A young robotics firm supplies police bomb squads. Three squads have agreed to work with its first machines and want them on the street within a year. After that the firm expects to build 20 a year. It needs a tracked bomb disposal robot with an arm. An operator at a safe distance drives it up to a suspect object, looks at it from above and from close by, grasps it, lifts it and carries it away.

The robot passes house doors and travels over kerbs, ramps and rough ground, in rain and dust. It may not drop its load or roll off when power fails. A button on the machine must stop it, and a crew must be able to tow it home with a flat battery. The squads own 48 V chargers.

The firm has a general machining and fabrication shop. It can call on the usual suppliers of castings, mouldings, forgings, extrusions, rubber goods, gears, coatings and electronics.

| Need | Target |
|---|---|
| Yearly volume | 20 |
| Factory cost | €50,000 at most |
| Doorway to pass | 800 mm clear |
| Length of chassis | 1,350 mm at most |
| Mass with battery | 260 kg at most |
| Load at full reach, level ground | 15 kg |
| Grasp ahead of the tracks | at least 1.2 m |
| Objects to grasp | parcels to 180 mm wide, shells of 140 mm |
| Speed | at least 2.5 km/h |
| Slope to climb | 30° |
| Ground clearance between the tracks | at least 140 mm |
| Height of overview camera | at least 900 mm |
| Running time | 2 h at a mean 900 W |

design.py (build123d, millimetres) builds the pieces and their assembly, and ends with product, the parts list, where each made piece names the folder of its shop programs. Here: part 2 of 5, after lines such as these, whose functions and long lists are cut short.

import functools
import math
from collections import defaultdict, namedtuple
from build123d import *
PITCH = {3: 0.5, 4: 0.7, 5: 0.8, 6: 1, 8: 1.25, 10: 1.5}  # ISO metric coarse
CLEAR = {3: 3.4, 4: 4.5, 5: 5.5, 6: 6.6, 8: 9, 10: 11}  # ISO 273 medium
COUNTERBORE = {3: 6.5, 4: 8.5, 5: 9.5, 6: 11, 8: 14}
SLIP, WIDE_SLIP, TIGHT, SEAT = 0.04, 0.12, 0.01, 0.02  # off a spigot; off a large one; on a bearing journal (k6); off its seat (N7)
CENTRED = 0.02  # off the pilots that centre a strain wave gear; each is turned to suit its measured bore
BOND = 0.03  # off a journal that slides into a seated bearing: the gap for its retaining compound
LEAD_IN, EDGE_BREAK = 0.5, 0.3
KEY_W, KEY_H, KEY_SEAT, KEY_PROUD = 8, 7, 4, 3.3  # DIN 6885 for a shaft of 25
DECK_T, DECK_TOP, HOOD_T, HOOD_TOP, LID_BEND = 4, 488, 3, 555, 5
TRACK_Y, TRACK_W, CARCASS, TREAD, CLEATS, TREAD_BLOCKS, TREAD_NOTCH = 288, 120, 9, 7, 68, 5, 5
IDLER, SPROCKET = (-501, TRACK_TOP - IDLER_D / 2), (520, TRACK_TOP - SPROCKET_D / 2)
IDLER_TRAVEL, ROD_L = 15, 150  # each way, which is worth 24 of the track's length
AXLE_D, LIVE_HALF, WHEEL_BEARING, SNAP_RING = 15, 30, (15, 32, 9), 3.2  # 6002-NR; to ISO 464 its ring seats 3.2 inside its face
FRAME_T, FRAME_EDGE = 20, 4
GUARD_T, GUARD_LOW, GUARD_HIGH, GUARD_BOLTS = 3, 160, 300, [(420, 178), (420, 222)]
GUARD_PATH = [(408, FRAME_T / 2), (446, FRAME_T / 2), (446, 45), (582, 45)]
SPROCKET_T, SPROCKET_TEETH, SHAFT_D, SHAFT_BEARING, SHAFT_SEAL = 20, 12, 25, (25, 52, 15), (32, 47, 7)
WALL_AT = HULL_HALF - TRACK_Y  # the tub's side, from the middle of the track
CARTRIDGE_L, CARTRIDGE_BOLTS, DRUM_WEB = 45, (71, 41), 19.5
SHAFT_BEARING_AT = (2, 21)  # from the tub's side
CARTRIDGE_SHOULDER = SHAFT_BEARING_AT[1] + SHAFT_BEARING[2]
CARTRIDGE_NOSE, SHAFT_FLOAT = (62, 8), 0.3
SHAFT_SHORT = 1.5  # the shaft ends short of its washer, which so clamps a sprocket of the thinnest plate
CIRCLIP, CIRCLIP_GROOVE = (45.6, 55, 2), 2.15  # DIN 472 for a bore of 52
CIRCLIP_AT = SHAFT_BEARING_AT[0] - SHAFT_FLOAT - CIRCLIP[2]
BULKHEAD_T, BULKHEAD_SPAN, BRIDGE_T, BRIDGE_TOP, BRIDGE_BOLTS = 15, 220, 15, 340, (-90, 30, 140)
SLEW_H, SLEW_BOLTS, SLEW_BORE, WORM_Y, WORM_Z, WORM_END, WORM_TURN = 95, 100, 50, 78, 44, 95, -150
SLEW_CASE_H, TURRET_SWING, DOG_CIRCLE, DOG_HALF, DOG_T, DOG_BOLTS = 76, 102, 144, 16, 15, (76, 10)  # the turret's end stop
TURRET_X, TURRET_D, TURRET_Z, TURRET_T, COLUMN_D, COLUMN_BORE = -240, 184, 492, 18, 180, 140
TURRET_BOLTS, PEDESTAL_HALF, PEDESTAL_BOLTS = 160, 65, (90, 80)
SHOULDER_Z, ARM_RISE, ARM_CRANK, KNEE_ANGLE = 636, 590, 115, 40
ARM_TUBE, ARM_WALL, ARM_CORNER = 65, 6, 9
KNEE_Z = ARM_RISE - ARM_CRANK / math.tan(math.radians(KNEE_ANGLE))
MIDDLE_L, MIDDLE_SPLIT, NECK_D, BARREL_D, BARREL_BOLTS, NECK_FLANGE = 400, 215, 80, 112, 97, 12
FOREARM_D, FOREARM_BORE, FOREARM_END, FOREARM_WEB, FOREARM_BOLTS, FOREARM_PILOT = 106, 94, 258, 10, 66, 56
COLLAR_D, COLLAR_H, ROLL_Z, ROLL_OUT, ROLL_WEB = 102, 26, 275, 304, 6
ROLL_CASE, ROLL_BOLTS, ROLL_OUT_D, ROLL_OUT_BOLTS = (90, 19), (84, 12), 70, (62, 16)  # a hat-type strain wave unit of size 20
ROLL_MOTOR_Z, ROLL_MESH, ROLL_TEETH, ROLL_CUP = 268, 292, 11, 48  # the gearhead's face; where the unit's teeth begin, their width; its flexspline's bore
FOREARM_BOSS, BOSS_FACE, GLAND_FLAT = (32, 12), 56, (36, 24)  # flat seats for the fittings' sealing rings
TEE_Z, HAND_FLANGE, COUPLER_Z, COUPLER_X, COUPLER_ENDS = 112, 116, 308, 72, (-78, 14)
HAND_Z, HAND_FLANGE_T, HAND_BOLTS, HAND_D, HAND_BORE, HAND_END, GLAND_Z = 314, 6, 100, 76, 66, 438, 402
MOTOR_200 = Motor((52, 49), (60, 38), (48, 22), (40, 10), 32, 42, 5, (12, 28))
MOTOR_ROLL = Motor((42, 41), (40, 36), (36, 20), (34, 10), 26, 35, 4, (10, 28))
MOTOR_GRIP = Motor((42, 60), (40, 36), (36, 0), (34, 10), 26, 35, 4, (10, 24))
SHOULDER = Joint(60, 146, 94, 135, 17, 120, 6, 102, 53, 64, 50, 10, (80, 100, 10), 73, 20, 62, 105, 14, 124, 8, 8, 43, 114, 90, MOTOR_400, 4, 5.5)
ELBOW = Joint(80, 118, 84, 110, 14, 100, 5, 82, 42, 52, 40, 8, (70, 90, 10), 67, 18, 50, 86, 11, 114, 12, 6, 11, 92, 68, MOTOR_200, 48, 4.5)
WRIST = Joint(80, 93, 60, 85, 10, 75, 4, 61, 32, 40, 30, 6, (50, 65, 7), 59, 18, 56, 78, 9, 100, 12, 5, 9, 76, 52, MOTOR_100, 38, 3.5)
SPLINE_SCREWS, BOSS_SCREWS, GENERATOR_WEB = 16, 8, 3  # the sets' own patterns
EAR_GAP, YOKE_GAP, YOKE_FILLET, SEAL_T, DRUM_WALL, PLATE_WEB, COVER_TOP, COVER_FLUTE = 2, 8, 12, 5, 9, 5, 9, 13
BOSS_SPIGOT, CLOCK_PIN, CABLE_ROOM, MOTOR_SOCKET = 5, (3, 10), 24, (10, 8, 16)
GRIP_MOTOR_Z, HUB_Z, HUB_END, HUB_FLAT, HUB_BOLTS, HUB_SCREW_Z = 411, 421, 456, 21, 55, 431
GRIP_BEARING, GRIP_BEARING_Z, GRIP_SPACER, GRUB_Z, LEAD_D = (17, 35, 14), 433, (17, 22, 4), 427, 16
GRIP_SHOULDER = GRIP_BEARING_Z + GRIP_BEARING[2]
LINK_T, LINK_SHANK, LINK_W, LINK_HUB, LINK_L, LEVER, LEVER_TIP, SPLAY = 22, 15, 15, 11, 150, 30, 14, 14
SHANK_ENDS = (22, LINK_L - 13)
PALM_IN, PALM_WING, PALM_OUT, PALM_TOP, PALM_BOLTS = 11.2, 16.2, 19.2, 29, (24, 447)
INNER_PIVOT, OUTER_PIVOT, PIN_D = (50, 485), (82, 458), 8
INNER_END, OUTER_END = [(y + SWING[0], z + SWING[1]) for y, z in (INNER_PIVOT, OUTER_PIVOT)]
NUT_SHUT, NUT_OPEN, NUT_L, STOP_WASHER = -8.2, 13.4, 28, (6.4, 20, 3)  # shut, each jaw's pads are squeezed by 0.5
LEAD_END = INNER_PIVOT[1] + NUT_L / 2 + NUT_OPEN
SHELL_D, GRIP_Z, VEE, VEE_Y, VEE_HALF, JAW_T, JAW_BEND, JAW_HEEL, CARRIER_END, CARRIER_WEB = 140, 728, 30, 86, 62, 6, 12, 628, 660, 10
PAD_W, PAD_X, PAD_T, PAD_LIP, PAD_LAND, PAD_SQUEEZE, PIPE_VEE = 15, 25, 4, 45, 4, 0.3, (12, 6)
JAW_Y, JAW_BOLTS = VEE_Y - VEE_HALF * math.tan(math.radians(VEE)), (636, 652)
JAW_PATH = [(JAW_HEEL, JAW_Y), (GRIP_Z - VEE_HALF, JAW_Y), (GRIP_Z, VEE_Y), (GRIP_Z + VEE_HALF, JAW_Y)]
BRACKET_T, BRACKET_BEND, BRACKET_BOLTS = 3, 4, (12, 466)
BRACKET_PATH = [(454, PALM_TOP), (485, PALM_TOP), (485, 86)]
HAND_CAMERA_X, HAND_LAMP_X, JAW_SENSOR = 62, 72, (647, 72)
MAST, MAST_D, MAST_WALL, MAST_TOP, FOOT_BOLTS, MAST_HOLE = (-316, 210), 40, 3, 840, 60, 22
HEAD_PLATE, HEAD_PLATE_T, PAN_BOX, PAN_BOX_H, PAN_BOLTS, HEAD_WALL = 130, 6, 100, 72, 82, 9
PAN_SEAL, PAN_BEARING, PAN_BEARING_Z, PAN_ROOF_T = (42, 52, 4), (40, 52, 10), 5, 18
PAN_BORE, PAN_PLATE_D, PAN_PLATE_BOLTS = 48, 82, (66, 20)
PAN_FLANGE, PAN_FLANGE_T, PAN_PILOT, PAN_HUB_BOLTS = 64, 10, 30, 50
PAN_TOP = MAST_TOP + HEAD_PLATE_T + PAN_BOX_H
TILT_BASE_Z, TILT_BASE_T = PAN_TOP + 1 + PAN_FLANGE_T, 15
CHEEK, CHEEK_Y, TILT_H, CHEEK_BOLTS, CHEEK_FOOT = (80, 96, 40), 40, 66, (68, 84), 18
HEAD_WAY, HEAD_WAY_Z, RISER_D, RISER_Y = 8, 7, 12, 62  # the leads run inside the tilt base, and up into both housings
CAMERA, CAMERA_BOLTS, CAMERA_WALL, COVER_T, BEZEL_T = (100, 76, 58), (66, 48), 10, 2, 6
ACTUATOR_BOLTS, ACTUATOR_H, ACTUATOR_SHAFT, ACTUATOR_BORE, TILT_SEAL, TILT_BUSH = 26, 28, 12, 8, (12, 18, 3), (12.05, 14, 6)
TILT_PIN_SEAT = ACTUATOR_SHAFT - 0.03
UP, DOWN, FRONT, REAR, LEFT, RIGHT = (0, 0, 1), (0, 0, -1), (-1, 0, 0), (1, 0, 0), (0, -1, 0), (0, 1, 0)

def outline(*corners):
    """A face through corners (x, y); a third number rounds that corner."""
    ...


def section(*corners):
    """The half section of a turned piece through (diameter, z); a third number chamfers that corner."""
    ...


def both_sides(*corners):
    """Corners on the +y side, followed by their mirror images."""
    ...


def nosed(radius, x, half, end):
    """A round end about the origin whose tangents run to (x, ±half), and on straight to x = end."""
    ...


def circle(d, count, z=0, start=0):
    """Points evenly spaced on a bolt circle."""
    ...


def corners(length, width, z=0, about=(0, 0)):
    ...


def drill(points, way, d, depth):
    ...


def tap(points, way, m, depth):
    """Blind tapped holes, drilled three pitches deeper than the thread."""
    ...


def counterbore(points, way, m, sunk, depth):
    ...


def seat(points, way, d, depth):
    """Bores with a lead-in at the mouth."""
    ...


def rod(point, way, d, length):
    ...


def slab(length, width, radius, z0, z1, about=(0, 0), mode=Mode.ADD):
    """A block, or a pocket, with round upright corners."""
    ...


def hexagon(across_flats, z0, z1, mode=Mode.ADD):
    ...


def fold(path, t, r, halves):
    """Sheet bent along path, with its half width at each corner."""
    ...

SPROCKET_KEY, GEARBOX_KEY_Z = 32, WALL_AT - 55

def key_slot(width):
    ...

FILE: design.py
def make_drive_shaft():
    d, journal, end = SHAFT_D - SLIP / 2, SHAFT_D + TIGHT, DRUM_WEB - SHAFT_SHORT
    inner, outer = [WALL_AT + z for z in SHAFT_BEARING_AT]
    wide = SHAFT_BEARING[2]
    with BuildPart() as p:
        revolve(section((0, WALL_AT - 85), (d, WALL_AT - 85, 1), (d, inner - 1), (journal, inner), (journal, inner + wide), (31, inner + wide),
                        (31, outer), (journal, outer), (journal, outer + wide - 0.5), (d, outer + wide), (d, end, 1), (0, end)), Axis.Z)
        for z in (0, GEARBOX_KEY_Z):
            extrude(Pos(0, 0, z) * key_slot(KEY_W - SEAT), KEY_H, mode=Mode.SUBTRACT)  # P9
        tap([(0, 0, end)], DOWN, 10, 24)
    return p.part


def make_shaft_cartridge():
    """Two opposed roller bearings lie with end float between its shoulder and a circlip; its nose reaches through the tub and centres the gearbox."""
    bore, (_, seal, seal_t) = SHAFT_BEARING[1] - SEAT, SHAFT_SEAL
    nose, tip, groove = CARTRIDGE_NOSE[0] - SLIP, -CARTRIDGE_NOSE[1], CIRCLIP_AT + CIRCLIP_GROOVE
    with BuildPart() as p:
        revolve(section((bore, tip, LEAD_IN), (nose, tip, LEAD_IN), (nose, 0), (100, 0, 1), (100, 10, 1), (66, 10), (66, CARTRIDGE_L, 1), (seal, CARTRIDGE_L, LEAD_IN),
                        (seal, CARTRIDGE_L - seal_t), (44, CARTRIDGE_L - seal_t), (44, CARTRIDGE_SHOULDER), (bore, CARTRIDGE_SHOULDER),
                        (bore, groove), (CIRCLIP[1], groove), (CIRCLIP[1], CIRCLIP_AT), (bore, CIRCLIP_AT)), Axis.Z)
        drill(corners(*CARTRIDGE_BOLTS), UP, CLEAR[8], 10)
    return p.part


def make_seal_sleeve():
    length, land = -DRUM_WEB - WALL_AT - CARTRIDGE_SHOULDER, SHAFT_SEAL[0]
    with BuildPart() as p:
        revolve(section((SHAFT_D, 0, 0.3), (land, 0, LEAD_IN), (land, length, LEAD_IN), (SHAFT_D, length, 0.3)), Axis.Z)
    return p.part


def sprocket_guard(hand):
    middle, half = (GUARD_LOW + GUARD_HIGH) / 2, (GUARD_HIGH - GUARD_LOW) / 2
    start, end = GUARD_PATH[0][0], GUARD_PATH[-1][0]
    shape = [(start, -half, 6), (495, -half, 30), (end, 0, 50), (end, half, 45), (start, half, 6)]
    with BuildPart() as p:
        fold([*GUARD_PATH[:-1], (end + 1, GUARD_PATH[-1][1])], GUARD_T, LID_BEND, [half] * 4)
        extrude(outline(*[(x, hand * y, r) for x, y, r in shape]), TRACK_W, mode=Mode.INTERSECT)
        drill([(x, hand * (z - middle), 0) for x, z in GUARD_BOLTS], UP, CLEAR[6], FRAME_T)
        drill([(SPROCKET[0], hand * (SPROCKET[1] - middle), 0)], UP, 24, TRACK_W)
    return p.part


def make_left_guard():
    return sprocket_guard(1)


def make_right_guard():
    return sprocket_guard(-1)


# ================================================================ Turret and pitch joints
Stack = namedtuple("Stack", "floor spline boss bearing top ear cap tail cover")


def stack(j):
    """Heights along a pitch joint's axis: the gearhead's face, the circular spline, the flexspline's boss, the bearing,
    the sleeve's top, the ear's two faces, and on the other side the motor's tail and the cover's top."""
    top = j.half - j.m - 1
    bearing = top - SEAL_T - 1 - j.bearing[2]
    spline = bearing - 2 - j.length
    floor = spline - DRUM_WALL - PLATE_WEB
    tail = sum(length for _, length in j.motor[:4]) - floor
    return Stack(floor, spline, bearing - 2, bearing, top, j.half + EAR_GAP, j.half + EAR_GAP + j.ear_t,
                 tail, tail + CABLE_ROOM + COVER_TOP)


def idle_bearing(j):
    return j.half - SEAL_T - 1 - j.bearing[2]


def cover_bolts(j):
    return (j.cover + j.cover_bore) / 2


def plug_d(j):
    return {6: 42, 8: 55, 10: 68}[j.boss_m]


COLUMN_H = TURRET_Z - BRIDGE_TOP - SLEW_H
TURRET_PLUG = circle(TURRET_D, 1, TURRET_T / 2, 210)[0]


def make_turret_column():
    with BuildPart() as p:
        revolve(section((36, -3, LEAD_IN), (SLEW_BORE - SLIP, -3, LEAD_IN), (SLEW_BORE - SLIP, 0), (COLUMN_D, 0, 1), (COLUMN_D, COLUMN_H, 2),
                        (COLUMN_BORE, COLUMN_H, LEAD_IN), (COLUMN_BORE, 24), (120, 14), (36, 14)), Axis.Z)
        drill(circle(SLEW_BOLTS, 6), UP, CLEAR[10], 14)
        tap(circle(TURRET_BOLTS, 6, COLUMN_H), DOWN, 8, 18)
        tap(dog_bolts(0), UP, 8, 16)
    return p.part


def dog_bolts(z):
    return [(DOG_BOLTS[0], s * DOG_BOLTS[1], z) for s in (-1, 1)]


def stop_screws(turn=0):
    """Two screw heads on the slewing housing, which the dog meets at the ends of the turret's swing."""
    angle = TURRET_SWING + DOG_HALF + math.degrees(math.asin(CAP_HEAD[10][0] / DOG_CIRCLE))
    return [circle(DOG_CIRCLE, 1, SLEW_CASE_H, s * angle - turn)[0] for s in (-1, 1)]


def make_turret_dog():
    """Hangs under the column; its flanks point at the turret's axis"""
    with BuildPart() as p:
        extrude(outline(*both_sides(*[(x, x * math.tan(math.radians(DOG_HALF)), 2) for x in (64, 88)])), DOG_T)
        counterbore(dog_bolts(DOG_T), DOWN, 8, 8, DOG_T)
    return p.part


def make_turret_plate():
    with BuildPart() as p:
        revolve(section((0, -3), (COLUMN_BORE - SLIP, -3, LEAD_IN), (COLUMN_BORE - SLIP, 0), (TURRET_D, 0, LEAD_IN), (TURRET_D, TURRET_T, 1),
                        (50 - SLIP, TURRET_T), (50 - SLIP, TURRET_T + 3, LEAD_IN), (0, TURRET_T + 3)), Axis.Z)
        counterbore(circle(TURRET_BOLTS, 6, TURRET_T), DOWN, 8, 8, TURRET_T)
        drill(corners(*PEDESTAL_BOLTS, -3), UP, CLEAR[10], TURRET_T + 3)
        rim = Plane(TURRET_PLUG, z_dir=-Vector(*TURRET_PLUG[:2]))  # this hole takes a bar, by which the plate is turned to its screws
        revolve(rim * section((0, 0), (10, 0), (10, 12), (0, 15)), Axis(rim.origin, rim.z_dir), mode=Mode.SUBTRACT)
    return p.part


def drum_bore(j):
    """A wall parts the room for the gear from that for the motor and the idle bearing."""
    s, outer, eye = stack(j), j.bearing[1] - SEAT, j.motor.bolts + 2 * j.motor.m
    revolve(section((0, j.half), (j.spline + 2 * LEAD_IN, j.half), (j.spline, j.half - LEAD_IN), (j.spline, s.spline), (j.cup + 2, s.spline),
                    (j.cup + 2, s.spline - 1), (eye, s.spline - 1), (eye, s.spline - DRUM_WALL), (j.room, s.spline - DRUM_WALL),
                    (j.room, -idle_bearing(j)), (outer, -idle_bearing(j)), (outer, LEAD_IN - j.half), (outer + 2 * LEAD_IN, -j.half), (0, -j.half)),
            Axis.Z, mode=Mode.SUBTRACT)
    tap(circle(j.bolts, SPLINE_SCREWS, s.spline), DOWN, j.m, sleeve_screw(j) - (s.top - s.spline) + 2)
    drill(circle(plate_bolts(j), 4, s.spline), DOWN, j.motor.m, DRUM_WALL)
    drill(clock_pin(j, s.spline), DOWN, CLOCK_PIN[0] + 0.3, DRUM_WALL)


def plate_bolts(j):
    return j.room - 2 * j.motor.m - 1


def clock_pin(j, z):
    return circle(plate_bolts(j), 1, z, 22.5)


def cap_circle(j, z):
    return circle(j.cap_bolts, j.cap_screws, z, 180 / j.cap_screws)


def sleeve_screw(j):
    return {4: 55, 5: 70, 6: 90}[j.m]


def make_pedestal():
    """The shoulder's drum with its foot; x points down."""
    foot = SHOULDER_Z - TURRET_Z - TURRET_T
    with BuildPart() as p:
        extrude(nosed(SHOULDER.drum / 2, foot, PEDESTAL_HALF, foot), SHOULDER.half, both=True)
        drum_bore(SHOULDER)
        seat([(foot, 0, 0)], FRONT, 50, 40)
        tap([(foot, y, z) for y, z, _ in corners(*PEDESTAL_BOLTS)], FRONT, 10, 22)
    return p.part


def drum(j):
    with BuildPart() as p:
        revolve(section(*both_sides((0, j.half), (j.drum, j.half, 1))), Axis.Z)
        drum_bore(j)
    return p.part


def joint_plate(j):
    """Its skirt guides it in the drum, and holds its four long screws in line; a pin clocks it to their holes."""
    d, motor, skirt = j.room - CENTRED, j.motor, j.motor.gearhead[0] + 2
    with BuildPart() as p:
        revolve(section((motor.pilot, 0, LEAD_IN), (skirt, 0), (skirt, -j.carrier), (d, -j.carrier, LEAD_IN), (d, PLATE_WEB, 1), (motor.pilot, PLATE_WEB)), Axis.Z)
        drill(circle(motor.bolts, 4, PLATE_WEB, 45), DOWN, CLEAR[motor.m], PLATE_WEB)
        drill(circle(plate_bolts(j), 4, PLATE_WEB), DOWN, CLEAR[motor.m], PLATE_WEB + j.carrier)
        drill(clock_pin(j, PLATE_WEB), DOWN, CLOCK_PIN[0], CLOCK_PIN[1] / 2)
    return p.part


def sleeve(j):
    """Clamps the circular spline, and carries the drive side's bearing and seal."""
    s, outer, d = stack(j), j.bearing[1] - SEAT, j.spline - CENTRED
    foot = s.spline + j.spline_t
    with BuildPart() as p:
        revolve(section((j.cup + 5, foot, LEAD_IN), (d, foot, LEAD_IN), (d, s.top, LEAD_IN), (outer, s.top, LEAD_IN), (outer, s.bearing),
                        (outer - 5, s.bearing), (outer - 5, s.bearing - 3), (j.cup + 5, s.bearing - 3)), Axis.Z)
        drill(circle(j.bolts, SPLINE_SCREWS, foot), UP, CLEAR[j.m], s.top - foot)
    return p.part


def trunnion(j, bearing, t):
    """A cap's outside, from its journal past the seal's land and the pilot in the ear to the flange."""
    s, (bore, outer, wide) = stack(j), j.bearing
    return [(bore - BOND, bearing, LEAD_IN), (bore - BOND, bearing + wide), (bore + 5, bearing + wide, LEAD_IN), (bore + 5, s.ear),
            (outer + 1 - WIDE_SLIP, s.ear, LEAD_IN), (outer + 1 - WIDE_SLIP, s.cap), (2 * j.ear - 3, s.cap, LEAD_IN), (2 * j.ear - 3, s.cap + t, 1)]


def drive_cap(j):
    s = stack(j)
    top, spigot, eye, nose = s.cap + j.cap_t, j.boss / 2 - CENTRED, j.boss / 2 - 6, s.boss - BOSS_SPIGOT
    with BuildPart() as p:
        revolve(section((eye, nose, LEAD_IN), (spigot, nose, LEAD_IN), (spigot, s.boss), (j.boss + 2, s.boss, LEAD_IN), (j.boss + 2, s.bearing),
                        *trunnion(j, s.bearing, j.cap_t), (plug_d(j), top, LEAD_IN), (plug_d(j), s.boss + 14), (eye, s.boss + 14)), Axis.Z)
        drill(circle(j.boss_bolts, BOSS_SCREWS, s.boss), UP, CLEAR[j.boss_m], 14)
        counterbore(cap_circle(j, top), DOWN, j.cap_m, j.cap_m, j.cap_t)
    return p.part


def idle_cap(j):
    top, bore = stack(j).cap + j.idle_t, j.bearing[0] - 7
    with BuildPart() as p:
        revolve(section((bore, idle_bearing(j), LEAD_IN), *trunnion(j, idle_bearing(j), j.idle_t), (bore, top, LEAD_IN)), Axis.Z)
        counterbore(cap_circle(j, top), DOWN, j.cap_m, j.cap_m, j.idle_t)
        tap(circle(cover_bolts(j), 6, top), DOWN, 4, 10)
    return p.part


def cover_sunk(j):
    """How deep the heads of a cover's screws lie."""
    return stack(j).cover - stack(j).cap - j.idle_t - (cover_screw(j) - 8)


def joint_cover(j):
    s, sunk = stack(j), cover_sunk(j)
    foot, ceiling = s.cap + j.idle_t, s.cover - COVER_TOP
    with BuildPart() as p:
        revolve(section((j.cover_bore, foot, LEAD_IN), (j.cover + 8, foot, LEAD_IN), (j.cover + 8, foot + 6, 1), (j.cover, foot + 6), (j.cover, s.cover, LEAD_IN),
                        (0, s.cover), (0, ceiling), (j.cover_bore, ceiling)), Axis.Z)
        drill([(0, 0, ceiling)], UP, 20, COVER_TOP)  # M20 x 1.5 for the hose fitting
        counterbore(circle(cover_bolts(j), 6, s.cover), DOWN, 4, sunk, s.cover - foot)
        if j is SHOULDER:
            with BuildSketch(Plane.XY.offset(s.cover)):
                with PolarLocations((cover_bolts(j) - COUNTERBORE[4] - LEAD_IN) / 2 + COVER_FLUTE, 6):
                    SlotOverall(2 * COVER_FLUTE, COVER_FLUTE)
            extrude(amount=-sunk, mode=Mode.SUBTRACT)
    return p.part


def cap_screw(flange):
    return {9: 12, 11: 14, 14: 16, 43: 45}[flange]


def cover_screw(j):
    return 40 if j is SHOULDER else 30


def yoke(j):
    """A fork about z whose back lies toward +x."""
    s, throat = stack(j), j.drum / 2 + YOKE_GAP
    heel = [(j.back, s.cap, 24)] if j is SHOULDER else [(j.back - 22, s.cap, 10), (j.back, s.cap - 26, 10)]
    fork = outline(*both_sides((throat, s.ear, YOKE_FILLET), (-j.ear - 1, s.ear), (-j.ear - 1, s.cap), *heel))
    with BuildPart() as p:
        extrude(nosed(j.ear, throat - YOKE_FILLET, j.wide, j.back), s.cap, both=True)
        extrude(Plane.XZ * fork, j.ear + 1, both=True, mode=Mode.INTERSECT)
        for z, way in ((s.cap, DOWN), (-s.cap, UP)):
            seat([(0, 0, z)], way, j.bearing[1] + 1, j.ear_t)  # the idle bearing passes through
            tap(cap_circle(j, z), way, j.cap_m, cap_screw(j.cap_t) - j.cap_t + j.cap_m + 1.5 * PITCH[j.cap_m])
        if j is not WRIST:
            drill([(j.back, 0, 0)], FRONT, 9, j.back - throat)  # vents the welded tube
    return p.part


def make_shoulder_motor_plate():
    return joint_plate(SHOULDER)


def make_shoulder_sleeve():
    return sleeve(SHOULDER)


def make_shoulder_drive_cap():
    return drive_cap(SHOULDER)


def make_shoulder_idle_cap():
    return idle_cap(SHOULDER)


def make_shoulder_cover():
    return joint_cover(SHOULDER)


def make_shoulder_yoke():
    return yoke(SHOULDER)


def make_elbow_drum():
    return drum(ELBOW)


def make_elbow_motor_plate():
    return joint_plate(ELBOW)


def make_elbow_sleeve():
    return sleeve(ELBOW)


def make_elbow_drive_cap():
    return drive_cap(ELBOW)


def make_elbow_idle_cap():
    return idle_cap(ELBOW)


def make_elbow_cover():
    return joint_cover(ELBOW)


def make_elbow_yoke():
    return yoke(ELBOW)


def make_wrist_drum():
    return drum(WRIST)


def make_wrist_motor_plate():
    return joint_plate(WRIST)


def make_wrist_sleeve():
    return sleeve(WRIST)


def make_wrist_drive_cap():
    return drive_cap(WRIST)


def make_wrist_idle_cap():
    return idle_cap(WRIST)


def make_wrist_cover():
    return joint_cover(WRIST)


def make_wrist_yoke():
    return yoke(WRIST)


# ================================================================ Links
ARM_TUBE_L = KNEE_Z - SHOULDER.back
KNEE_TUBE_L = ARM_CRANK / math.sin(math.radians(KNEE_ANGLE)) - ELBOW.back


def mitred_tube(length):
    with BuildPart() as p:
        with BuildSketch():
            RectangleRounded(ARM_TUBE, ARM_TUBE, ARM_CORNER)
            RectangleRounded(ARM_TUBE - 2 * ARM_WALL, ARM_TUBE - 2 * ARM_WALL, ARM_CORNER - ARM_WALL, mode=Mode.SUBTRACT)
        extrude(amount=length + ARM_TUBE)
        split(bisect_by=Plane(Pos(0, 0, length) * Rot(0, -KNEE_ANGLE / 2, 0)), keep=Keep.BOTTOM)
    return p.part


def make_arm_tube():
    return mitred_tube(ARM_TUBE_L)


def make_knee_tube():
    return mitred_tube(KNEE_TUBE_L)


def saddle_tip(j):
    """Where a neck's fish-mouth ends, leaving a land at its tips."""
    return math.ceil(math.sqrt((j.drum / 2) ** 2 - (NECK_D / 2 - 2) ** 2))


def make_elbow_neck():
    tip, bore = saddle_tip(ELBOW), NECK_D - 10
    with BuildPart() as p:
        revolve(section((bore, tip), (NECK_D, tip), (NECK_D, MIDDLE_SPLIT - NECK_FLANGE, 2), (BARREL_D, MIDDLE_SPLIT - NECK_FLANGE, 1),
                        (BARREL_D, MIDDLE_SPLIT, LEAD_IN), (82 - WIDE_SLIP, MIDDLE_SPLIT), (82 - WIDE_SLIP, MIDDLE_SPLIT + 4, LEAD_IN), (bore, MIDDLE_SPLIT + 4)), Axis.Z)
        drill([(0, -NECK_D, 0)], RIGHT, ELBOW.drum, 2 * NECK_D)
        drill(circle(BARREL_BOLTS, 8, MIDDLE_SPLIT, 22.5), DOWN, CLEAR[6], NECK_FLANGE)
    return p.part


def make_wrist_neck():
    tip, bore, end = saddle_tip(WRIST), NECK_D - 10, MIDDLE_L - MIDDLE_SPLIT
    with BuildPart() as p:
        revolve(section((bore, tip), (NECK_D, tip), (NECK_D, 84), (BARREL_D - 6, 100), (BARREL_D - 6, 112), (BARREL_D, 112, 1),
                        (BARREL_D, end, LEAD_IN), (82, end, LEAD_IN), (82, 104), (bore, 96)), Axis.Z)
        drill([(0, -NECK_D, 0)], RIGHT, WRIST.drum, 2 * NECK_D)
        tap(circle(BARREL_BOLTS, 8, end, 22.5), DOWN, 6, 15)
    return p.part


def make_forearm():
    """A thin shell, welded to the wrist's yoke."""
    web = FOREARM_END - FOREARM_WEB
    with BuildPart() as p:
        revolve(section((FOREARM_BORE, WRIST.back), (FOREARM_D, WRIST.back), (COLLAR_D, FOREARM_END, LEAD_IN), (FOREARM_PILOT, FOREARM_END, LEAD_IN),
                        (FOREARM_PILOT, web), (FOREARM_BORE, web)), Axis.Z)
        drill(circle(FOREARM_BOLTS, 6, FOREARM_END), DOWN, 5, FOREARM_WEB)
        drill([(0, -FOREARM_D / 2, TEE_Z)], RIGHT, FOREARM_BOSS[0], 26)
    return p.part


def make_forearm_boss():
    """Welded into the forearm's wall: a flat seat, and M20 x 1.5, for the hose fitting."""
    d, length = FOREARM_BOSS[0] - SLIP, FOREARM_BOSS[1]
    with BuildPart() as p:
        revolve(section((0, -length), (d, -length, LEAD_IN), (d, 0, LEAD_IN), (0, 0)), Axis.Z)
        drill([(0, 0, 0)], DOWN, 20, length)
    return p.part


def make_roll_motor_plate():
    """The gearhead is sunk into it, so that its shaft carries the wave generator at the unit's toothed end."""
    t, pilot, spigot, case = ROLL_Z - FOREARM_END, MOTOR_ROLL.pilot, FOREARM_PILOT - SLIP, ROLL_CASE[0]
    pocket, floor = MOTOR_ROLL.gearhead[0] + 2, ROLL_MOTOR_Z - FOREARM_END
    face = floor + PLATE_WEB
    with BuildPart() as p:
        revolve(section((pilot, floor, LEAD_IN), (pocket, floor), (pocket, -3, LEAD_IN), (spigot, -3, LEAD_IN), (spigot, 0), (COLLAR_D, 0, LEAD_IN),
                        (COLLAR_D, t + 2, LEAD_IN), (case, t + 2, LEAD_IN), (case, t), (77, t), (77, face), (pilot, face)), Axis.Z)
        drill(circle(MOTOR_ROLL.bolts, 4, face, 45), DOWN, CLEAR[MOTOR_ROLL.m], PLATE_WEB)
        counterbore(circle(FOREARM_BOLTS, 6, face), DOWN, 5, face - ROLL_WEB, face)
        tap(circle(*ROLL_BOLTS, t, 15), DOWN, 3, 8)
    return p.part


def make_roll_collar():
    case, high = ROLL_CASE
    with BuildPart() as p:
        revolve(section((case, 2.2, LEAD_IN), (COLLAR_D, 2.2, LEAD_IN), (COLLAR_D, COLLAR_H, 1), (ROLL_OUT_D + 1, COLLAR_H, LEAD_IN), (ROLL_OUT_D + 1, high), (case, high)), Axis.Z)
        counterbore(circle(*ROLL_BOLTS, COLLAR_H, 15), DOWN, 3, 3, COLLAR_H - high)
    return p.part


def make_roll_flange():
    """The hand is bolted to it; a recess in each face centres it on the roll unit, and the hand on it."""
    back, floor = ROLL_OUT - 2, HAND_Z - 2
    with BuildPart() as p:
        revolve(section((50, ROLL_OUT), (ROLL_OUT_D, ROLL_OUT), (ROLL_OUT_D, back, LEAD_IN), (HAND_FLANGE, back, 1), (HAND_FLANGE, HAND_Z, LEAD_IN),
                        (HAND_D, HAND_Z, LEAD_IN), (HAND_D, floor), (50, floor)), Axis.Z)
        counterbore(circle(*ROLL_OUT_BOLTS, floor), DOWN, 3, 3, floor - ROLL_OUT)
        drill(circle(HAND_BOLTS, 6, HAND_Z, 30), DOWN, 5, HAND_Z - back)
        tap([(HAND_FLANGE / 2, 0, COUPLER_Z)], FRONT, 6, 12)
    return p.part


def hub_screws(d):
    """The four radial screws between hand tube and hub: where each lies at that diameter, and the way in."""
    return [(at, Vector(-at[0], -at[1]).normalized()) for at in circle(d, 4, HUB_SCREW_Z, 45)]


def make_hand_tube():
    nose, face, relief = HAND_Z - 1.8, HAND_Z + HAND_FLANGE_T, HAND_BORE + 3
    with BuildPart() as p:
        revolve(section((relief, nose), (HAND_D - SLIP, nose, LEAD_IN), (HAND_D - SLIP, HAND_Z), (HAND_FLANGE, HAND_Z, LEAD_IN), (HAND_FLANGE, face, 1),
                        (HAND_D, face, 3), (HAND_D, HAND_END, LEAD_IN), (HAND_BORE, HAND_END, LEAD_IN), (HAND_BORE, GLAND_Z - 16), (relief, GLAND_Z - 16)), Axis.Z)
        drill(circle(HAND_BOLTS, 6, HAND_Z, 30), UP, CLEAR[5], HAND_FLANGE_T)
        for at, way in hub_screws(HAND_D):
            drill([at], way, CLEAR[5], 8)
        for s in (-1, 1):  # a flat and M12 x 1 for each gland
            slab(HAND_D, HAND_D, 1, GLAND_Z - GLAND_FLAT[1] / 2, GLAND_Z + GLAND_FLAT[1] / 2, (s * (GLAND_FLAT[0] + HAND_D / 2), 0), Mode.SUBTRACT)
            drill([(s * HAND_D / 2, 0, GLAND_Z)], (-s, 0, 0), 12, 8)
    return p.part


# ================================================================ Gripper
def make_grip_motor_plate():
    t, pilot = HUB_Z - GRIP_MOTOR_Z, MOTOR_GRIP.pilot
    with BuildPart() as p:
        revolve(section((pilot, 0, LEAD_IN), (HAND_BORE - SLIP, 0, LEAD_IN), (HAND_BORE - SLIP, t, LEAD_IN), (16, t, LEAD_IN), (16, 3), (pilot, 3)), Axis.Z)
        counterbore(circle(MOTOR_GRIP.bolts, 4, t, 45), DOWN, 4, t - PLATE_WEB, t)
        drill(circle(HUB_BOLTS, 4, start=20), UP, CLEAR[4], t)
    return p.part


def make_grip_retainer():
    d = GRIP_BEARING[1] - WIDE_SLIP
    with BuildPart() as p:
        revolve(section((29, HUB_Z), (d, HUB_Z, 0.3), (d, GRIP_BEARING_Z, 0.3), (29, GRIP_BEARING_Z)), Axis.Z)
        drill([(d / 2, 0, GRUB_Z)], FRONT, CLEAR[6], 6)
    return p.part


def make_gripper_hub():
    outer = GRIP_BEARING[1]
    with BuildPart() as p:
        revolve(section((outer, HUB_Z, LEAD_IN), (HAND_BORE - SLIP, HUB_Z, LEAD_IN), (HAND_BORE - SLIP, HAND_END), (HAND_D, HAND_END), (HAND_D, HUB_END, 1),
                        (30, HUB_END, LEAD_IN), (30, GRIP_SHOULDER), (outer, GRIP_SHOULDER)), Axis.Z)
        for s in (-1, 1):
            slab(HAND_D, 2 * HAND_D, 1, HAND_END + 2, HUB_END, (s * (HUB_FLAT + HAND_D / 2), 0), Mode.SUBTRACT)
            tap([(s * HUB_FLAT, y, PALM_BOLTS[1]) for y in (-PALM_BOLTS[0], PALM_BOLTS[0])], (-s, 0, 0), 6, 14)
        tap(circle(HUB_BOLTS, 4, HUB_Z, 20), UP, 4, 8)
        for at, way in hub_screws(HAND_BORE):
            tap([at], way, 5, 9)
    return p.part


def make_lead_screw():
    """16 x 2, self-locking; a nut clamps the bearing to its collar."""
    journal, (bore, shaft) = GRIP_BEARING[0] + TIGHT, MOTOR_GRIP.shaft
    floor = GRIP_MOTOR_Z + shaft + 2
    with BuildPart() as p:
        revolve(section((bore, HUB_Z + 1, LEAD_IN), (22, HUB_Z + 1, LEAD_IN), (22, GRIP_BEARING_Z), (journal, GRIP_BEARING_Z),
                        (journal, GRIP_SHOULDER - 1), (LEAD_D, GRIP_SHOULDER), (LEAD_D, LEAD_END, 1.5), (0, LEAD_END), (0, floor), (bore, floor)), Axis.Z)
        drill([(11, 0, GRUB_Z)], FRONT, 6, 8)
        tap([(0, 0, LEAD_END)], DOWN, 6, 15)  # for the washer that stops the nut
    return p.part


def make_grip_nut():
    """A crosshead that slides between the palms; the levers' tips run in its slots."""
    slot = LEVER_TIP / 2 + 0.05
    half = [(-NUT_L / 2, 26, 2), (-slot, 26, 1), (-slot, 11, 4), (slot, 11, 4), (slot, 26, 1), (NUT_L / 2, 26, 2)]
    with BuildPart() as p:
        extrude(outline(*both_sides(*half)), LINK_T / 2, both=True)
        drill([(-NUT_L / 2, 0, 0)], REAR, LEAD_D, NUT_L)
    return p.part


def make_palm():
    """x along the hand, z out of its middle plane."""
    (iy, ix), (oy, ox) = INNER_PIVOT, OUTER_PIVOT
    heel = HAND_END + 2.2
    with BuildPart() as p:
        plan = both_sides((heel, 32, 2), (HUB_END + 4, 32, 3.5), (HUB_END + 4, 41, 3.5), (ox - 15, 46, 4), (ox - 15, oy + 14, 14),
                          (ox + 14, oy + 14, 14), (ix + 16, iy + 12, 14), (ix + 30, 20, 14))
        extrude(Pos(0, 0, PALM_IN) * outline(*plan), PALM_WING - PALM_IN)
        extrude(Pos(0, 0, PALM_WING) * outline(*both_sides((heel, 32, 2), (HUB_END + 2, 32, 10), (ix + 20, 22, 18))), PALM_TOP - PALM_WING)
        for d, (y, x) in ((28, INNER_PIVOT), (24, OUTER_PIVOT)):  # bosses for the pins
            for s in (-1, 1):
                rod((x, s * y, PALM_WING), UP, d, PALM_OUT - PALM_WING)
        slab(40, 72, 1, PALM_IN, HUB_FLAT, (HUB_END - 20, 0), Mode.SUBTRACT)  # this step takes the screw's pull to the hub
        slab(20, 30, 6.5, PALM_IN, HUB_FLAT, (HUB_END - 5, 0), Mode.SUBTRACT)  # room for the lock nut
        drill([(x, s * y, PALM_IN) for y, x in (INNER_PIVOT, OUTER_PIVOT) for s in (-1, 1)], UP, PIN_D, PALM_OUT - PALM_IN)
        drill([(PALM_BOLTS[1], s * PALM_BOLTS[0], PALM_TOP) for s in (-1, 1)], DOWN, 6.4, PALM_TOP)
        tap([(BRACKET_BOLTS[1], s * BRACKET_BOLTS[0], PALM_TOP) for s in (-1, 1)], DOWN, 4, 9)
    return p.part


def finger_link(lever):
    """The palm's pin is the origin, and the link runs along x."""
    with BuildPart() as p:
        with BuildSketch() as plan:
            with Locations((0, 0), (LINK_L, 0)):
                Circle(LINK_HUB)
            with Locations((LINK_L / 2, 0)):
                Rectangle(LINK_L, LINK_W)
            if lever:
                with Locations(Rot(0, 0, -90 - SPLAY)):
                    add(outline(*both_sides((0, 9.5), (LEVER, 2.5))))
                    with Locations((LEVER, 0)):
                        Circle(LEVER_TIP / 2)
            fillet([v for v in plan.vertices() if any(v in e.vertices() for e in plan.edges().filter_by(GeomType.LINE))], 3.5)
        extrude(amount=LINK_T / 2, both=True)
        for low, high in ((LINK_SHANK / 2, LINK_T), (-LINK_T, -LINK_SHANK / 2)):
            slab(SHANK_ENDS[1] - SHANK_ENDS[0], 2 * LINK_HUB, 1, low, high, (sum(SHANK_ENDS) / 2, 0), Mode.SUBTRACT)
        drill([(0, 0, LINK_T / 2), (LINK_L, 0, LINK_T / 2)], DOWN, PIN_D, LINK_T)
    return p.part


def make_inner_link():
    return finger_link(lever=True)


def make_outer_link():
    return finger_link(lever=False)


def make_jaw_carrier():
    """Forked over both links; x along the hand, y outward."""
    (iy, ix), (oy, ox), face = INNER_END, OUTER_END, JAW_Y + JAW_T
    with BuildPart() as p:
        extrude(outline((ix - 2, face, 4), (CARRIER_END, face, 2), (CARRIER_END, iy + 4, 8), (ox + 2, oy + 18, 12), (ox - 18, oy, 12)), PALM_OUT, both=True)
        fork = outline(*both_sides((face + CARRIER_WEB, PALM_IN, 6.5), (2 * oy, PALM_IN)))
        extrude(Plane.YZ.offset(ix + LINK_HUB + 2) * fork, -LINK_L, mode=Mode.SUBTRACT)
        drill([(ix, iy, PALM_OUT), (ox, oy, PALM_OUT)], DOWN, PIN_D, 2 * PALM_OUT)
        drill([(JAW_BOLTS[0], face, 0)], RIGHT, 6, CARRIER_WEB)
        tap([(JAW_BOLTS[1], face, 0)], RIGHT, 6, 14)
    return p.part


def make_jaw():
    with BuildPart() as p:
        fold(JAW_PATH, JAW_T, JAW_BEND, [35, 42, 64, 66])
        drill([(x, 0, JAW_Y) for x in JAW_BOLTS], UP, CLEAR[6], JAW_T)
    return p.part

def make_jaw_pad():
    """Lines the jaw from heel to tip. The tips pinch what is flat, and the small vee in the heel takes pipes of 12 to 60."""
    vee, lip = math.radians(VEE), math.radians(PAD_LIP)
    root, apex = VEE_Y - PAD_T / math.cos(vee), (SHELL_D / 2 - PAD_SQUEEZE) / math.cos(lip)
    knee, crest = (apex - root) / (math.tan(lip) - math.tan(vee)), VEE_HALF - PAD_LAND
    lips = [(GRIP_Z + x, apex - abs(x) * math.tan(lip)) for x in (crest, knee, -knee, -crest)]
    land, (half, deep) = lips[0][1], PIPE_VEE
    pipe = JAW_HEEL + PAD_LAND + half
    heel, ankle, middle, tip = JAW_PATH
    with BuildPart() as p:
        extrude(outline(heel, (*ankle, JAW_BEND + JAW_T), (*middle, JAW_BEND), tip, (tip[0], land), *lips[:2], (GRIP_Z, root, JAW_BEND - PAD_T), *lips[2:],
                        (pipe + half, land), (pipe, land + deep, 2), (pipe - half, land), (JAW_HEEL, land)), PAD_W / 2, both=True)
    return p.part


def make_finger_pin():
    d, groove = PIN_D - SLIP, -PALM_OUT - 0.1  # groove for a DIN 6799 clip of size 6
    with BuildPart() as p:
        revolve(section((0, PALM_OUT + 2.5), (12, PALM_OUT + 2.5, LEAD_IN), (12, PALM_OUT), (d, PALM_OUT), (d, groove), (6, groove),
                        (6, groove - 0.75), (d, groove - 0.75), (d, groove - 3, LEAD_IN), (0, groove - 3)), Axis.Z)
    return p.part


def make_hand_bracket():
    with BuildPart() as p:
        fold(BRACKET_PATH, BRACKET_T, BRACKET_BEND, [20] * 3)
        drill([(BRACKET_BOLTS[1], s * BRACKET_BOLTS[0], PALM_TOP) for s in (-1, 1)], UP, CLEAR[4], BRACKET_T)
        drill([(BRACKET_PATH[1][0], s * 10, z) for s in (-1, 1) for z in (HAND_CAMERA_X, HAND_LAMP_X)], FRONT, CLEAR[4], BRACKET_T)
    return p.part


# ================================================================ Mast and camera head
MAST_L = MAST_TOP - DECK_TOP - 8


def make_mast_foot():
    with BuildPart() as p:
        revolve(section((30, 0, 1), (74, 0, LEAD_IN), (74, 8, 1), (47, 8), (47, 30, 1), (MAST_D + 0.2, 30, LEAD_IN), (MAST_D + 0.2, 8), (30, 8)), Axis.Z)
        drill(circle(FOOT_BOLTS, 4, start=45), UP, CLEAR[6], 8)
    return p.part


def make_mast_tube():
    with BuildPart() as p:
        with BuildSketch():
            Circle(MAST_D / 2)
            Circle(MAST_D / 2 - MAST_WALL, mode=Mode.SUBTRACT)
        extrude(amount=MAST_L)
    return p.part


def make_head_plate():
    with BuildPart() as p:
        slab(HEAD_PLATE, HEAD_PLATE, 10, 0, HEAD_PLATE_T)
        drill([(0, 0, 0)], UP, MAST_HOLE, HEAD_PLATE_T)
        drill(corners(PAN_BOLTS, PAN_BOLTS), UP, CLEAR[4], HEAD_PLATE_T)
    return p.part


def actuator_holes(z, wall):
    """Holes for an actuator's screws, from z through a wall."""
    drill(corners(ACTUATOR_BOLTS, ACTUATOR_BOLTS, z), UP, CLEAR[3], wall)


def posted_pocket(length, width, post, z0, z1, y=0):
    """A pocket that leaves a screw post in each corner."""
    a, b = length / 2, width / 2
    half = [(-a, b - post, 6.5), (post - a, b - post, 2), (post - a, b, 6.5), (a - post, b, 6.5), (a - post, b - post, 2), (a, b - post, 6.5)]
    extrude(Pos(0, y, z0) * outline(*both_sides(*half)), z1 - z0, mode=Mode.SUBTRACT)


def make_pan_box():
    """Upside down: its roof lies on z = 0, and holds the head's seal and bearing.
    An anvil passes the roof's bore, and backs the inner ring while the hub is pressed in."""
    shoulder = PAN_BEARING_Z + PAN_BEARING[2]
    with BuildPart() as p:
        slab(PAN_BOX, PAN_BOX, 8, 0, PAN_BOX_H)
        slab(PAN_BOX - 10, PAN_BOX - 10, 32, PAN_ROOF_T, PAN_BOX_H, mode=Mode.SUBTRACT)
        seat([(0, 0, 0)], UP, PAN_BEARING[1] - SEAT, shoulder)
        seat([(0, 0, PAN_ROOF_T)], DOWN, PAN_BORE, PAN_ROOF_T)
        tap(corners(*PAN_PLATE_BOLTS, PAN_ROOF_T), DOWN, 4, 9)
        tap(corners(PAN_BOLTS, PAN_BOLTS, PAN_BOX_H), DOWN, 4, 12)
    return p.part


def make_pan_motor_plate():
    """Hangs the actuator under the pan box's roof, centred in its bore; it lies as the pan box does"""
    spigot, recess, eye, tip = PAN_BORE - SLIP, PAN_BORE - 4, ACTUATOR_SHAFT + 2, -2.5
    with BuildPart() as p:
        revolve(section((eye, 0), (recess, 0), (recess, tip), (spigot, tip, LEAD_IN), (spigot, 0), (PAN_PLATE_D, 0, LEAD_IN),
                        (PAN_PLATE_D, PLATE_WEB, LEAD_IN), (eye, PLATE_WEB, LEAD_IN)), Axis.Z)
        actuator_holes(0, PLATE_WEB)
        drill(corners(*PAN_PLATE_BOLTS), UP, CLEAR[4], PLATE_WEB)
    return p.part


def make_pan_hub():
    """Carries the head in the pan bearing, so that the actuator's shaft only turns it; it lies as the pan box does."""
    journal, land, end, top = PAN_BEARING[0] + TIGHT, PAN_SEAL[0], PAN_BEARING_Z + PAN_BEARING[2], PAN_TOP - TILT_BASE_Z
    with BuildPart() as p:
        revolve(section((ACTUATOR_SHAFT, top - 2, 1), (PAN_PILOT - SLIP, top - 2, LEAD_IN), (PAN_PILOT - SLIP, top), (PAN_FLANGE, top, LEAD_IN), (PAN_FLANGE, -1, LEAD_IN),
                        (land, -1), (land, PAN_BEARING_Z, 0.3), (journal, PAN_BEARING_Z), (journal, end, LEAD_IN), (ACTUATOR_SHAFT, end, LEAD_IN)), Axis.Z)
        drill(circle(PAN_HUB_BOLTS, 4, top, 45), UP, 4, PAN_FLANGE_T)
        drill([(PAN_FLANGE / 2, 0, top + PAN_FLANGE_T / 2)], FRONT, 4, PAN_FLANGE / 2)
        drill([(PAN_FLANGE / 2, 0, top + PAN_FLANGE_T / 2)], FRONT, CLEAR[4], 16)
    return p.part


CHEEK_MIDDLE = CHEEK[1] / 2 - TILT_H
CHEEK_FEET, BASE_HALF = (CHEEK_BOLTS[0], 2 * (CHEEK_Y + CHEEK_FOOT)), CHEEK_Y + CHEEK[2]


def make_tilt_base():
    with BuildPart() as p:
        slab(CHEEK[0], 2 * BASE_HALF, 4, 0, TILT_BASE_T)
        seat([(0, 0, 0)], UP, PAN_PILOT, TILT_BASE_T - 3)
        drill([(0, -BASE_HALF, HEAD_WAY_Z)], RIGHT, HEAD_WAY, 2 * BASE_HALF)
        drill([(0, s * RISER_Y, TILT_BASE_T) for s in (-1, 1)], DOWN, RISER_D, TILT_BASE_T - 2.5)
        counterbore(corners(*CHEEK_FEET), UP, 4, 6, TILT_BASE_T)
        counterbore(circle(PAN_HUB_BOLTS, 4, TILT_BASE_T, 45), DOWN, 4, 6, TILT_BASE_T)
    return p.part


def tilt_cheek(driven):
    """The tilt axis is z; the right one holds the actuator, the left one the bush."""
    length, high, deep = CHEEK
    with BuildPart() as p:
        slab(length, high, 3, 0, deep, (0, CHEEK_MIDDLE))
        posted_pocket(length - 8, high - 8, 9, HEAD_WALL, deep, CHEEK_MIDDLE)
        drill([(0, 0, 0)], UP, TILT_BUSH[1], HEAD_WALL)
        seat([(0, 0, 0)], UP, *TILT_SEAL[1:])
        if driven:
            actuator_holes(0, HEAD_WALL)
            drill(corners(ACTUATOR_BOLTS, ACTUATOR_BOLTS), UP, COUNTERBORE[3], HEAD_WALL - PLATE_WEB)
        drill([(0, -TILT_H, RISER_Y - CHEEK_Y)], RIGHT, RISER_D, 4)
        tap(corners(*CHEEK_BOLTS, deep, (0, CHEEK_MIDDLE)), DOWN, 3, 8)
        tap([(s * CHEEK_FEET[0] / 2, -TILT_H, CHEEK_FOOT) for s in (-1, 1)], RIGHT, 4, 8.5)
    return p.part


def make_tilt_housing():
    return tilt_cheek(driven=True)


def make_bush_housing():
    return tilt_cheek(driven=False)


def cover_plate(length, width, radius, bolts, t=COVER_T):
    slab(length, width, radius, 0, t)
    drill(corners(*bolts), UP, CLEAR[3], t)


def make_tilt_cover():
    with BuildPart() as p:
        cover_plate(*CHEEK[:2], 3, CHEEK_BOLTS)
    return p.part


def make_camera_housing():
    """Looks along -z; the tilt axis is x, and y is up."""
    length, wide, high = CAMERA
    with BuildPart() as p:
        slab(wide, high, 4, -length / 2, length / 2)
        slab(wide - 2 * CAMERA_WALL, 48, 9, -length / 2, length / 2, mode=Mode.SUBTRACT)
        drill([(wide / 2, 0, 0)], FRONT, ACTUATOR_SHAFT, CAMERA_WALL)
        drill([(-wide / 2, 0, 0)], REAR, TILT_PIN_SEAT, CAMERA_WALL)
        drill([((wide - CAMERA_WALL) / 2, -high / 2, 0)], RIGHT, 4, high / 2)
        drill([((wide - CAMERA_WALL) / 2, -high / 2, 0)], RIGHT, CLEAR[4], 14)
        drill([(0, -high / 2, z) for z in (-20, 20)], RIGHT, CLEAR[3], 5)
        for z, way in ((length / 2, DOWN), (-length / 2, UP)):
            tap(corners(*CAMERA_BOLTS, z), way, 3, 8)
    return p.part


def make_camera_bezel():
    """A deep rim, which shades the window."""
    with BuildPart() as p:
        cover_plate(*CAMERA[1:], 4, CAMERA_BOLTS, BEZEL_T)
        slab(48, 40, 6, 0, BEZEL_T, mode=Mode.SUBTRACT)
    return p.part


def make_camera_back():
    with BuildPart() as p:
        cover_plate(*CAMERA[1:], 4, CAMERA_BOLTS)
    return p.part


# ================================================================ Bought parts
CAP_HEAD = {3: (5.5, 2.5), 4: (7, 3), 5: (8.5, 4), 6: (10, 5), 8: (13, 6), 10: (16, 8)}  # ISO 4762: head, key
BUTTON_HEAD = {3: (5.7, 2), 4: (7.6, 2.5), 5: (9.5, 3), 6: (10.5, 4), 8: (14, 5), 10: (17.5, 6)}  # ISO 7380
NUT = {10: (16, 8.4), 12: (16, 4), 16: (24, 8), 20: (24, 4), 22: (27, 4), 44: (51, 4)}  # M10: ISO 4032; M16: ISO 4035; the others come with the panel fittings
STUD, GLAND_STUD, LONG_STUD = 9, 6, 15  # threads of a panel fitting, a small gland, and the tee that lines the forearm's boss; terminals behind them are left off
TEE_H, TEE_HALF, PLUG_H, BEND_H = 52, 32, 48, 22
HOSE_D, SHOULDER_LEAD, HAND_LEAD = 21, 10, 8  # the hose is a conduit with a bore of 17, which its leads fill by half


def make_cap_screw(m, length):
    head, key = CAP_HEAD[m]
    with BuildPart() as p:
        revolve(section((0, -length), (m, -length), (m, 0), (head, 0), (head, m, m / 10), (0, m)), Axis.Z)
        hexagon(key, m / 2, m, Mode.SUBTRACT)
    return p.part


def make_button_screw(m, length):
    head, key = BUTTON_HEAD[m]
    with BuildPart() as p:
        revolve(section((0, -length), (m, -length), (m, 0), (head, 0), (head, 0.1 * m), (0.8 * head, 0.33 * m), (0.45 * head, 0.55 * m), (0, 0.55 * m)), Axis.Z)
        hexagon(key, 0.2 * m, m, Mode.SUBTRACT)
    return p.part


def make_set_screw(m, length):
    with BuildPart() as p:
        rod((0, 0, 0), DOWN, m, length)
        hexagon(m / 2, -2, 0, Mode.SUBTRACT)
    return p.part


def make_nut(m):
    with BuildPart() as p:
        hexagon(NUT[m][0], 0, NUT[m][1])
        drill([(0, 0, 0)], UP, m, NUT[m][1])
    return p.part


def make_ring(bore, outer, high):
    """Washers, spacers, seals, plugs and dowels."""
    with BuildPart() as p:
        revolve(section((bore, 0), (outer, 0), (outer, high), (bore, high)), Axis.Z)
    return p.part


def make_grommet(hole, t):
    bore = hole - (4 if hole > 12 else 2)
    with BuildPart() as p:
        revolve(section((bore, -t), (hole, -t), (hole, 0), (hole + 4, 0), (hole + 4, 1.2, 0.5), (bore, 1.2, 0.5)), Axis.Z)
    return p.part


def race(size):
    return size[0] + round((size[1] - size[0]) / 3)


def make_inner_ring(size):
    return make_ring(size[0], race(size), size[2])


def make_outer_ring(size):
    return make_ring(race(size) + 0.2, size[1], size[2])


def make_wheel_outer_ring():
    wide = WHEEL_BEARING[2]
    with BuildPart() as p:
        add(make_outer_ring(WHEEL_BEARING))
        add(Pos(0, 0, wide - SNAP_RING) * make_ring(30, 36.7, 1.1))
    return p.part


def make_e_clip():
    with BuildPart() as p:
        with BuildSketch():
            Circle(6)
            Circle(3, mode=Mode.SUBTRACT)
            with Locations((4, 0)):
                Rectangle(8, 5.2, mode=Mode.SUBTRACT)
        extrude(amount=0.7)
    return p.part


def make_circlip():
    bore, outer, t = CIRCLIP
    with BuildPart() as p:
        add(make_ring(bore, outer, t))
        slab(outer - bore, 8, 1, 0, t, ((bore + outer) / 4, 0), Mode.SUBTRACT)
    return p.part


def make_key():
    with BuildPart() as p:
        extrude(key_slot(KEY_W), KEY_H)
    return p.part


def make_tension_rod():
    """DIN 444 eye bolt; the eye's axis is z."""
    with BuildPart() as p:
        Cylinder(10, 12)
        rod((0, 0, 0), REAR, 10, ROD_L)
        Hole(5.1)
    return p.part


def keyed_round(d, z0, z1, mode=Mode.ADD):
    """A motor's shaft with its flat toward +x, or the bore that takes it."""
    flat, half = d / 2 - 1, math.sqrt(d - 1)
    face = Face(Wire([Edge.make_three_point_arc((flat, half), (-d / 2, 0), (flat, -half)), Edge.make_line((flat, -half), (flat, half))]))
    extrude(Pos(0, 0, z0) * face, z1 - z0, dir=UP, mode=mode)


def make_gearhead(motor):
    d, length = motor.gearhead
    with BuildPart() as p:
        revolve(section((0, -length), (d, -length, 1), (d, 0, 0.5), (motor.pilot - SLIP, 0), (motor.pilot - SLIP, 2), (0, 2)), Axis.Z)
        drill([(0, 0, 2)], DOWN, motor.shaft[0] + 0.1, 22)
        drill(circle(motor.bolts, 4, start=45), DOWN, motor.m, 10)
    return p.part


def make_motor_can(motor, k):
    """The motor (1), brake (2) or encoder (3), behind the gearhead."""
    (d, length), front = motor[k], -sum(length for _, length in motor[:k])
    with BuildPart() as p:
        revolve(section((0, front), (d, front, 1), (d, front - length, 1), (0, front - length)), Axis.Z)
    return p.part


def socket_radius(motor):
    return motor.encoder[0] / 2 - 6


def make_joint_encoder(motor):
    """On its tail stand two keyed sockets, one above the other: for the phases, and for brake and encoder."""
    tail, (length, width, high) = -sum(length for _, length in motor[:4]), MOTOR_SOCKET
    with BuildPart() as p:
        add(make_motor_can(motor, 3))
        slab(length, width, 1, tail - high, tail, (0, socket_radius(motor)))
    return p.part


def make_motor_shaft(motor):
    with BuildPart() as p:
        rod((0, 0, -20), UP, motor.shaft[0], 24)
        keyed_round(motor.shaft[0], 4, motor.shaft[1])
        chamfer(p.faces().sort_by(Axis.Z)[-1].edges(), 0.8)
        drill([(0, 0, motor.shaft[1])], DOWN, 4, 10)  # DIN 332 centre hole
    return p.part


def make_circular_spline(j):
    with BuildPart() as p:
        add(make_ring(j.cup + 0.2, j.spline - CENTRED, j.spline_t))
        drill(circle(j.bolts, SPLINE_SCREWS), UP, CLEAR[j.m], j.spline_t)
    return p.part


def make_flexspline(j):
    top = j.length
    with BuildPart() as p:
        revolve(section((j.cup - 2, 0), (j.cup, 0), (j.cup, top - 3), (j.boss, top - 3), (j.boss, top), (j.boss / 2, top), (j.boss / 2, top - 14),
                        (j.boss, top - 14), (j.boss, top - 4), (j.cup - 2, top - 4)), Axis.Z)
        drill(circle(j.boss_bolts, BOSS_SCREWS, top), DOWN, j.boss_m, 14)
    return p.part


def make_wave_generator(d, high, motor):
    """Its Oldham hub is bored to order: it slides on the shaft's flat, and a screw draws its floor against the shaft's end."""
    with BuildPart() as p:
        rod((0, 0, 0), UP, d, high)
        rod((0, 0, high), UP, motor.shaft[0] + 8, GENERATOR_WEB)
        keyed_round(motor.shaft[0] + SLIP / 2, 0, high, Mode.SUBTRACT)
        chamfer(p.faces().sort_by(Axis.Z)[0].inner_wires()[0].edges(), 1)
        drill([(0, 0, high)], UP, CLEAR[4], GENERATOR_WEB)
    return p.part


def make_roll_generator():
    """Its Oldham hub points at the motor, and its end screw is sunk, clear of the grip motor's tail."""
    (d, length), hub = MOTOR_ROLL.shaft, 9
    floor = ROLL_MOTOR_Z + length - ROLL_MESH
    with BuildPart() as p:
        rod((0, 0, 0), UP, ROLL_CUP - 0.2, ROLL_TEETH)
        rod((0, 0, 0), DOWN, d + 8, hub)
        keyed_round(d + SLIP / 2, -hub, floor, Mode.SUBTRACT)
        chamfer(p.faces().sort_by(Axis.Z)[0].inner_wires()[0].edges(), 1)
        counterbore([(0, 0, ROLL_TEETH)], DOWN, 4, ROLL_TEETH - floor - GENERATOR_WEB, ROLL_TEETH)
    return p.part


def make_roll_reducer():
    """The fixed ring of the unit's crossed roller bearing, with the flexspline, whose brim stands on z = 0."""
    with BuildPart() as p:
        add(make_ring(ROLL_OUT_D + 0.2, ROLL_CASE[0] - SLIP, ROLL_CASE[1]))
        add(make_ring(ROLL_CUP, ROLL_OUT_D + 0.2, 0.8))
        add(make_ring(ROLL_CUP, ROLL_CUP + 1.6, ROLL_MESH + ROLL_TEETH - ROLL_Z))
        drill(circle(*ROLL_BOLTS, start=15), UP, CLEAR[3], ROLL_CASE[1])
    return p.part


def make_roll_output():
    """The bearing's inner ring, with the circular spline at its far end."""
    top, mesh, teeth, clear = ROLL_OUT - ROLL_Z, ROLL_MESH - ROLL_Z, ROLL_CUP + 1.8, ROLL_CUP + 5
    with BuildPart() as p:
        revolve(section((clear, 1), (ROLL_OUT_D - SLIP, 1), (ROLL_OUT_D - SLIP, top, LEAD_IN), (teeth, top), (teeth, mesh), (clear, mesh)), Axis.Z)
        drill(circle(*ROLL_OUT_BOLTS, top), DOWN, 3, 9)
    return p.part


def make_slewing_housing():
    with BuildPart() as p:
        revolve(section((SLEW_BORE, 0), (126, 0), (126, 14), (160, 18), (160, SLEW_CASE_H, 1), (SLEW_BORE, SLEW_CASE_H)), Axis.Z)
        rod((-85, WORM_Y, WORM_Z), REAR, 58, 85 + WORM_END)
        drill([(0, 0, 24)], UP, 126.2, SLEW_H)
        drill([(-75, WORM_Y, WORM_Z)], REAR, 29.2, 75 + WORM_END)
        drill([(WORM_END, WORM_Y, WORM_Z)], FRONT, MOTOR_200.pilot, 2.5)
        slab(30, 10, 1, WORM_Z - 8, WORM_Z + 8, (0, 63), Mode.SUBTRACT)
        drill(circle(SLEW_BOLTS, 6), UP, 10, 20)
        drill(stop_screws(WORM_TURN), DOWN, 10, 22)
    return p.part


def make_slewing_ring():
    with BuildPart() as p:
        revolve(section((SLEW_BORE, 24), (126, 24), (126, SLEW_H, 1), (SLEW_BORE, SLEW_H, LEAD_IN)), Axis.Z)
        drill(circle(SLEW_BOLTS, 6, SLEW_H), DOWN, 10, 20)
    return p.part


def make_turret_worm():
    with BuildPart() as p:
        revolve(section((0, -20), (12, -20), (12, 3), (29, 3), (29, WORM_END + 75), (0, WORM_END + 75)), Axis.Z)
    return p.part
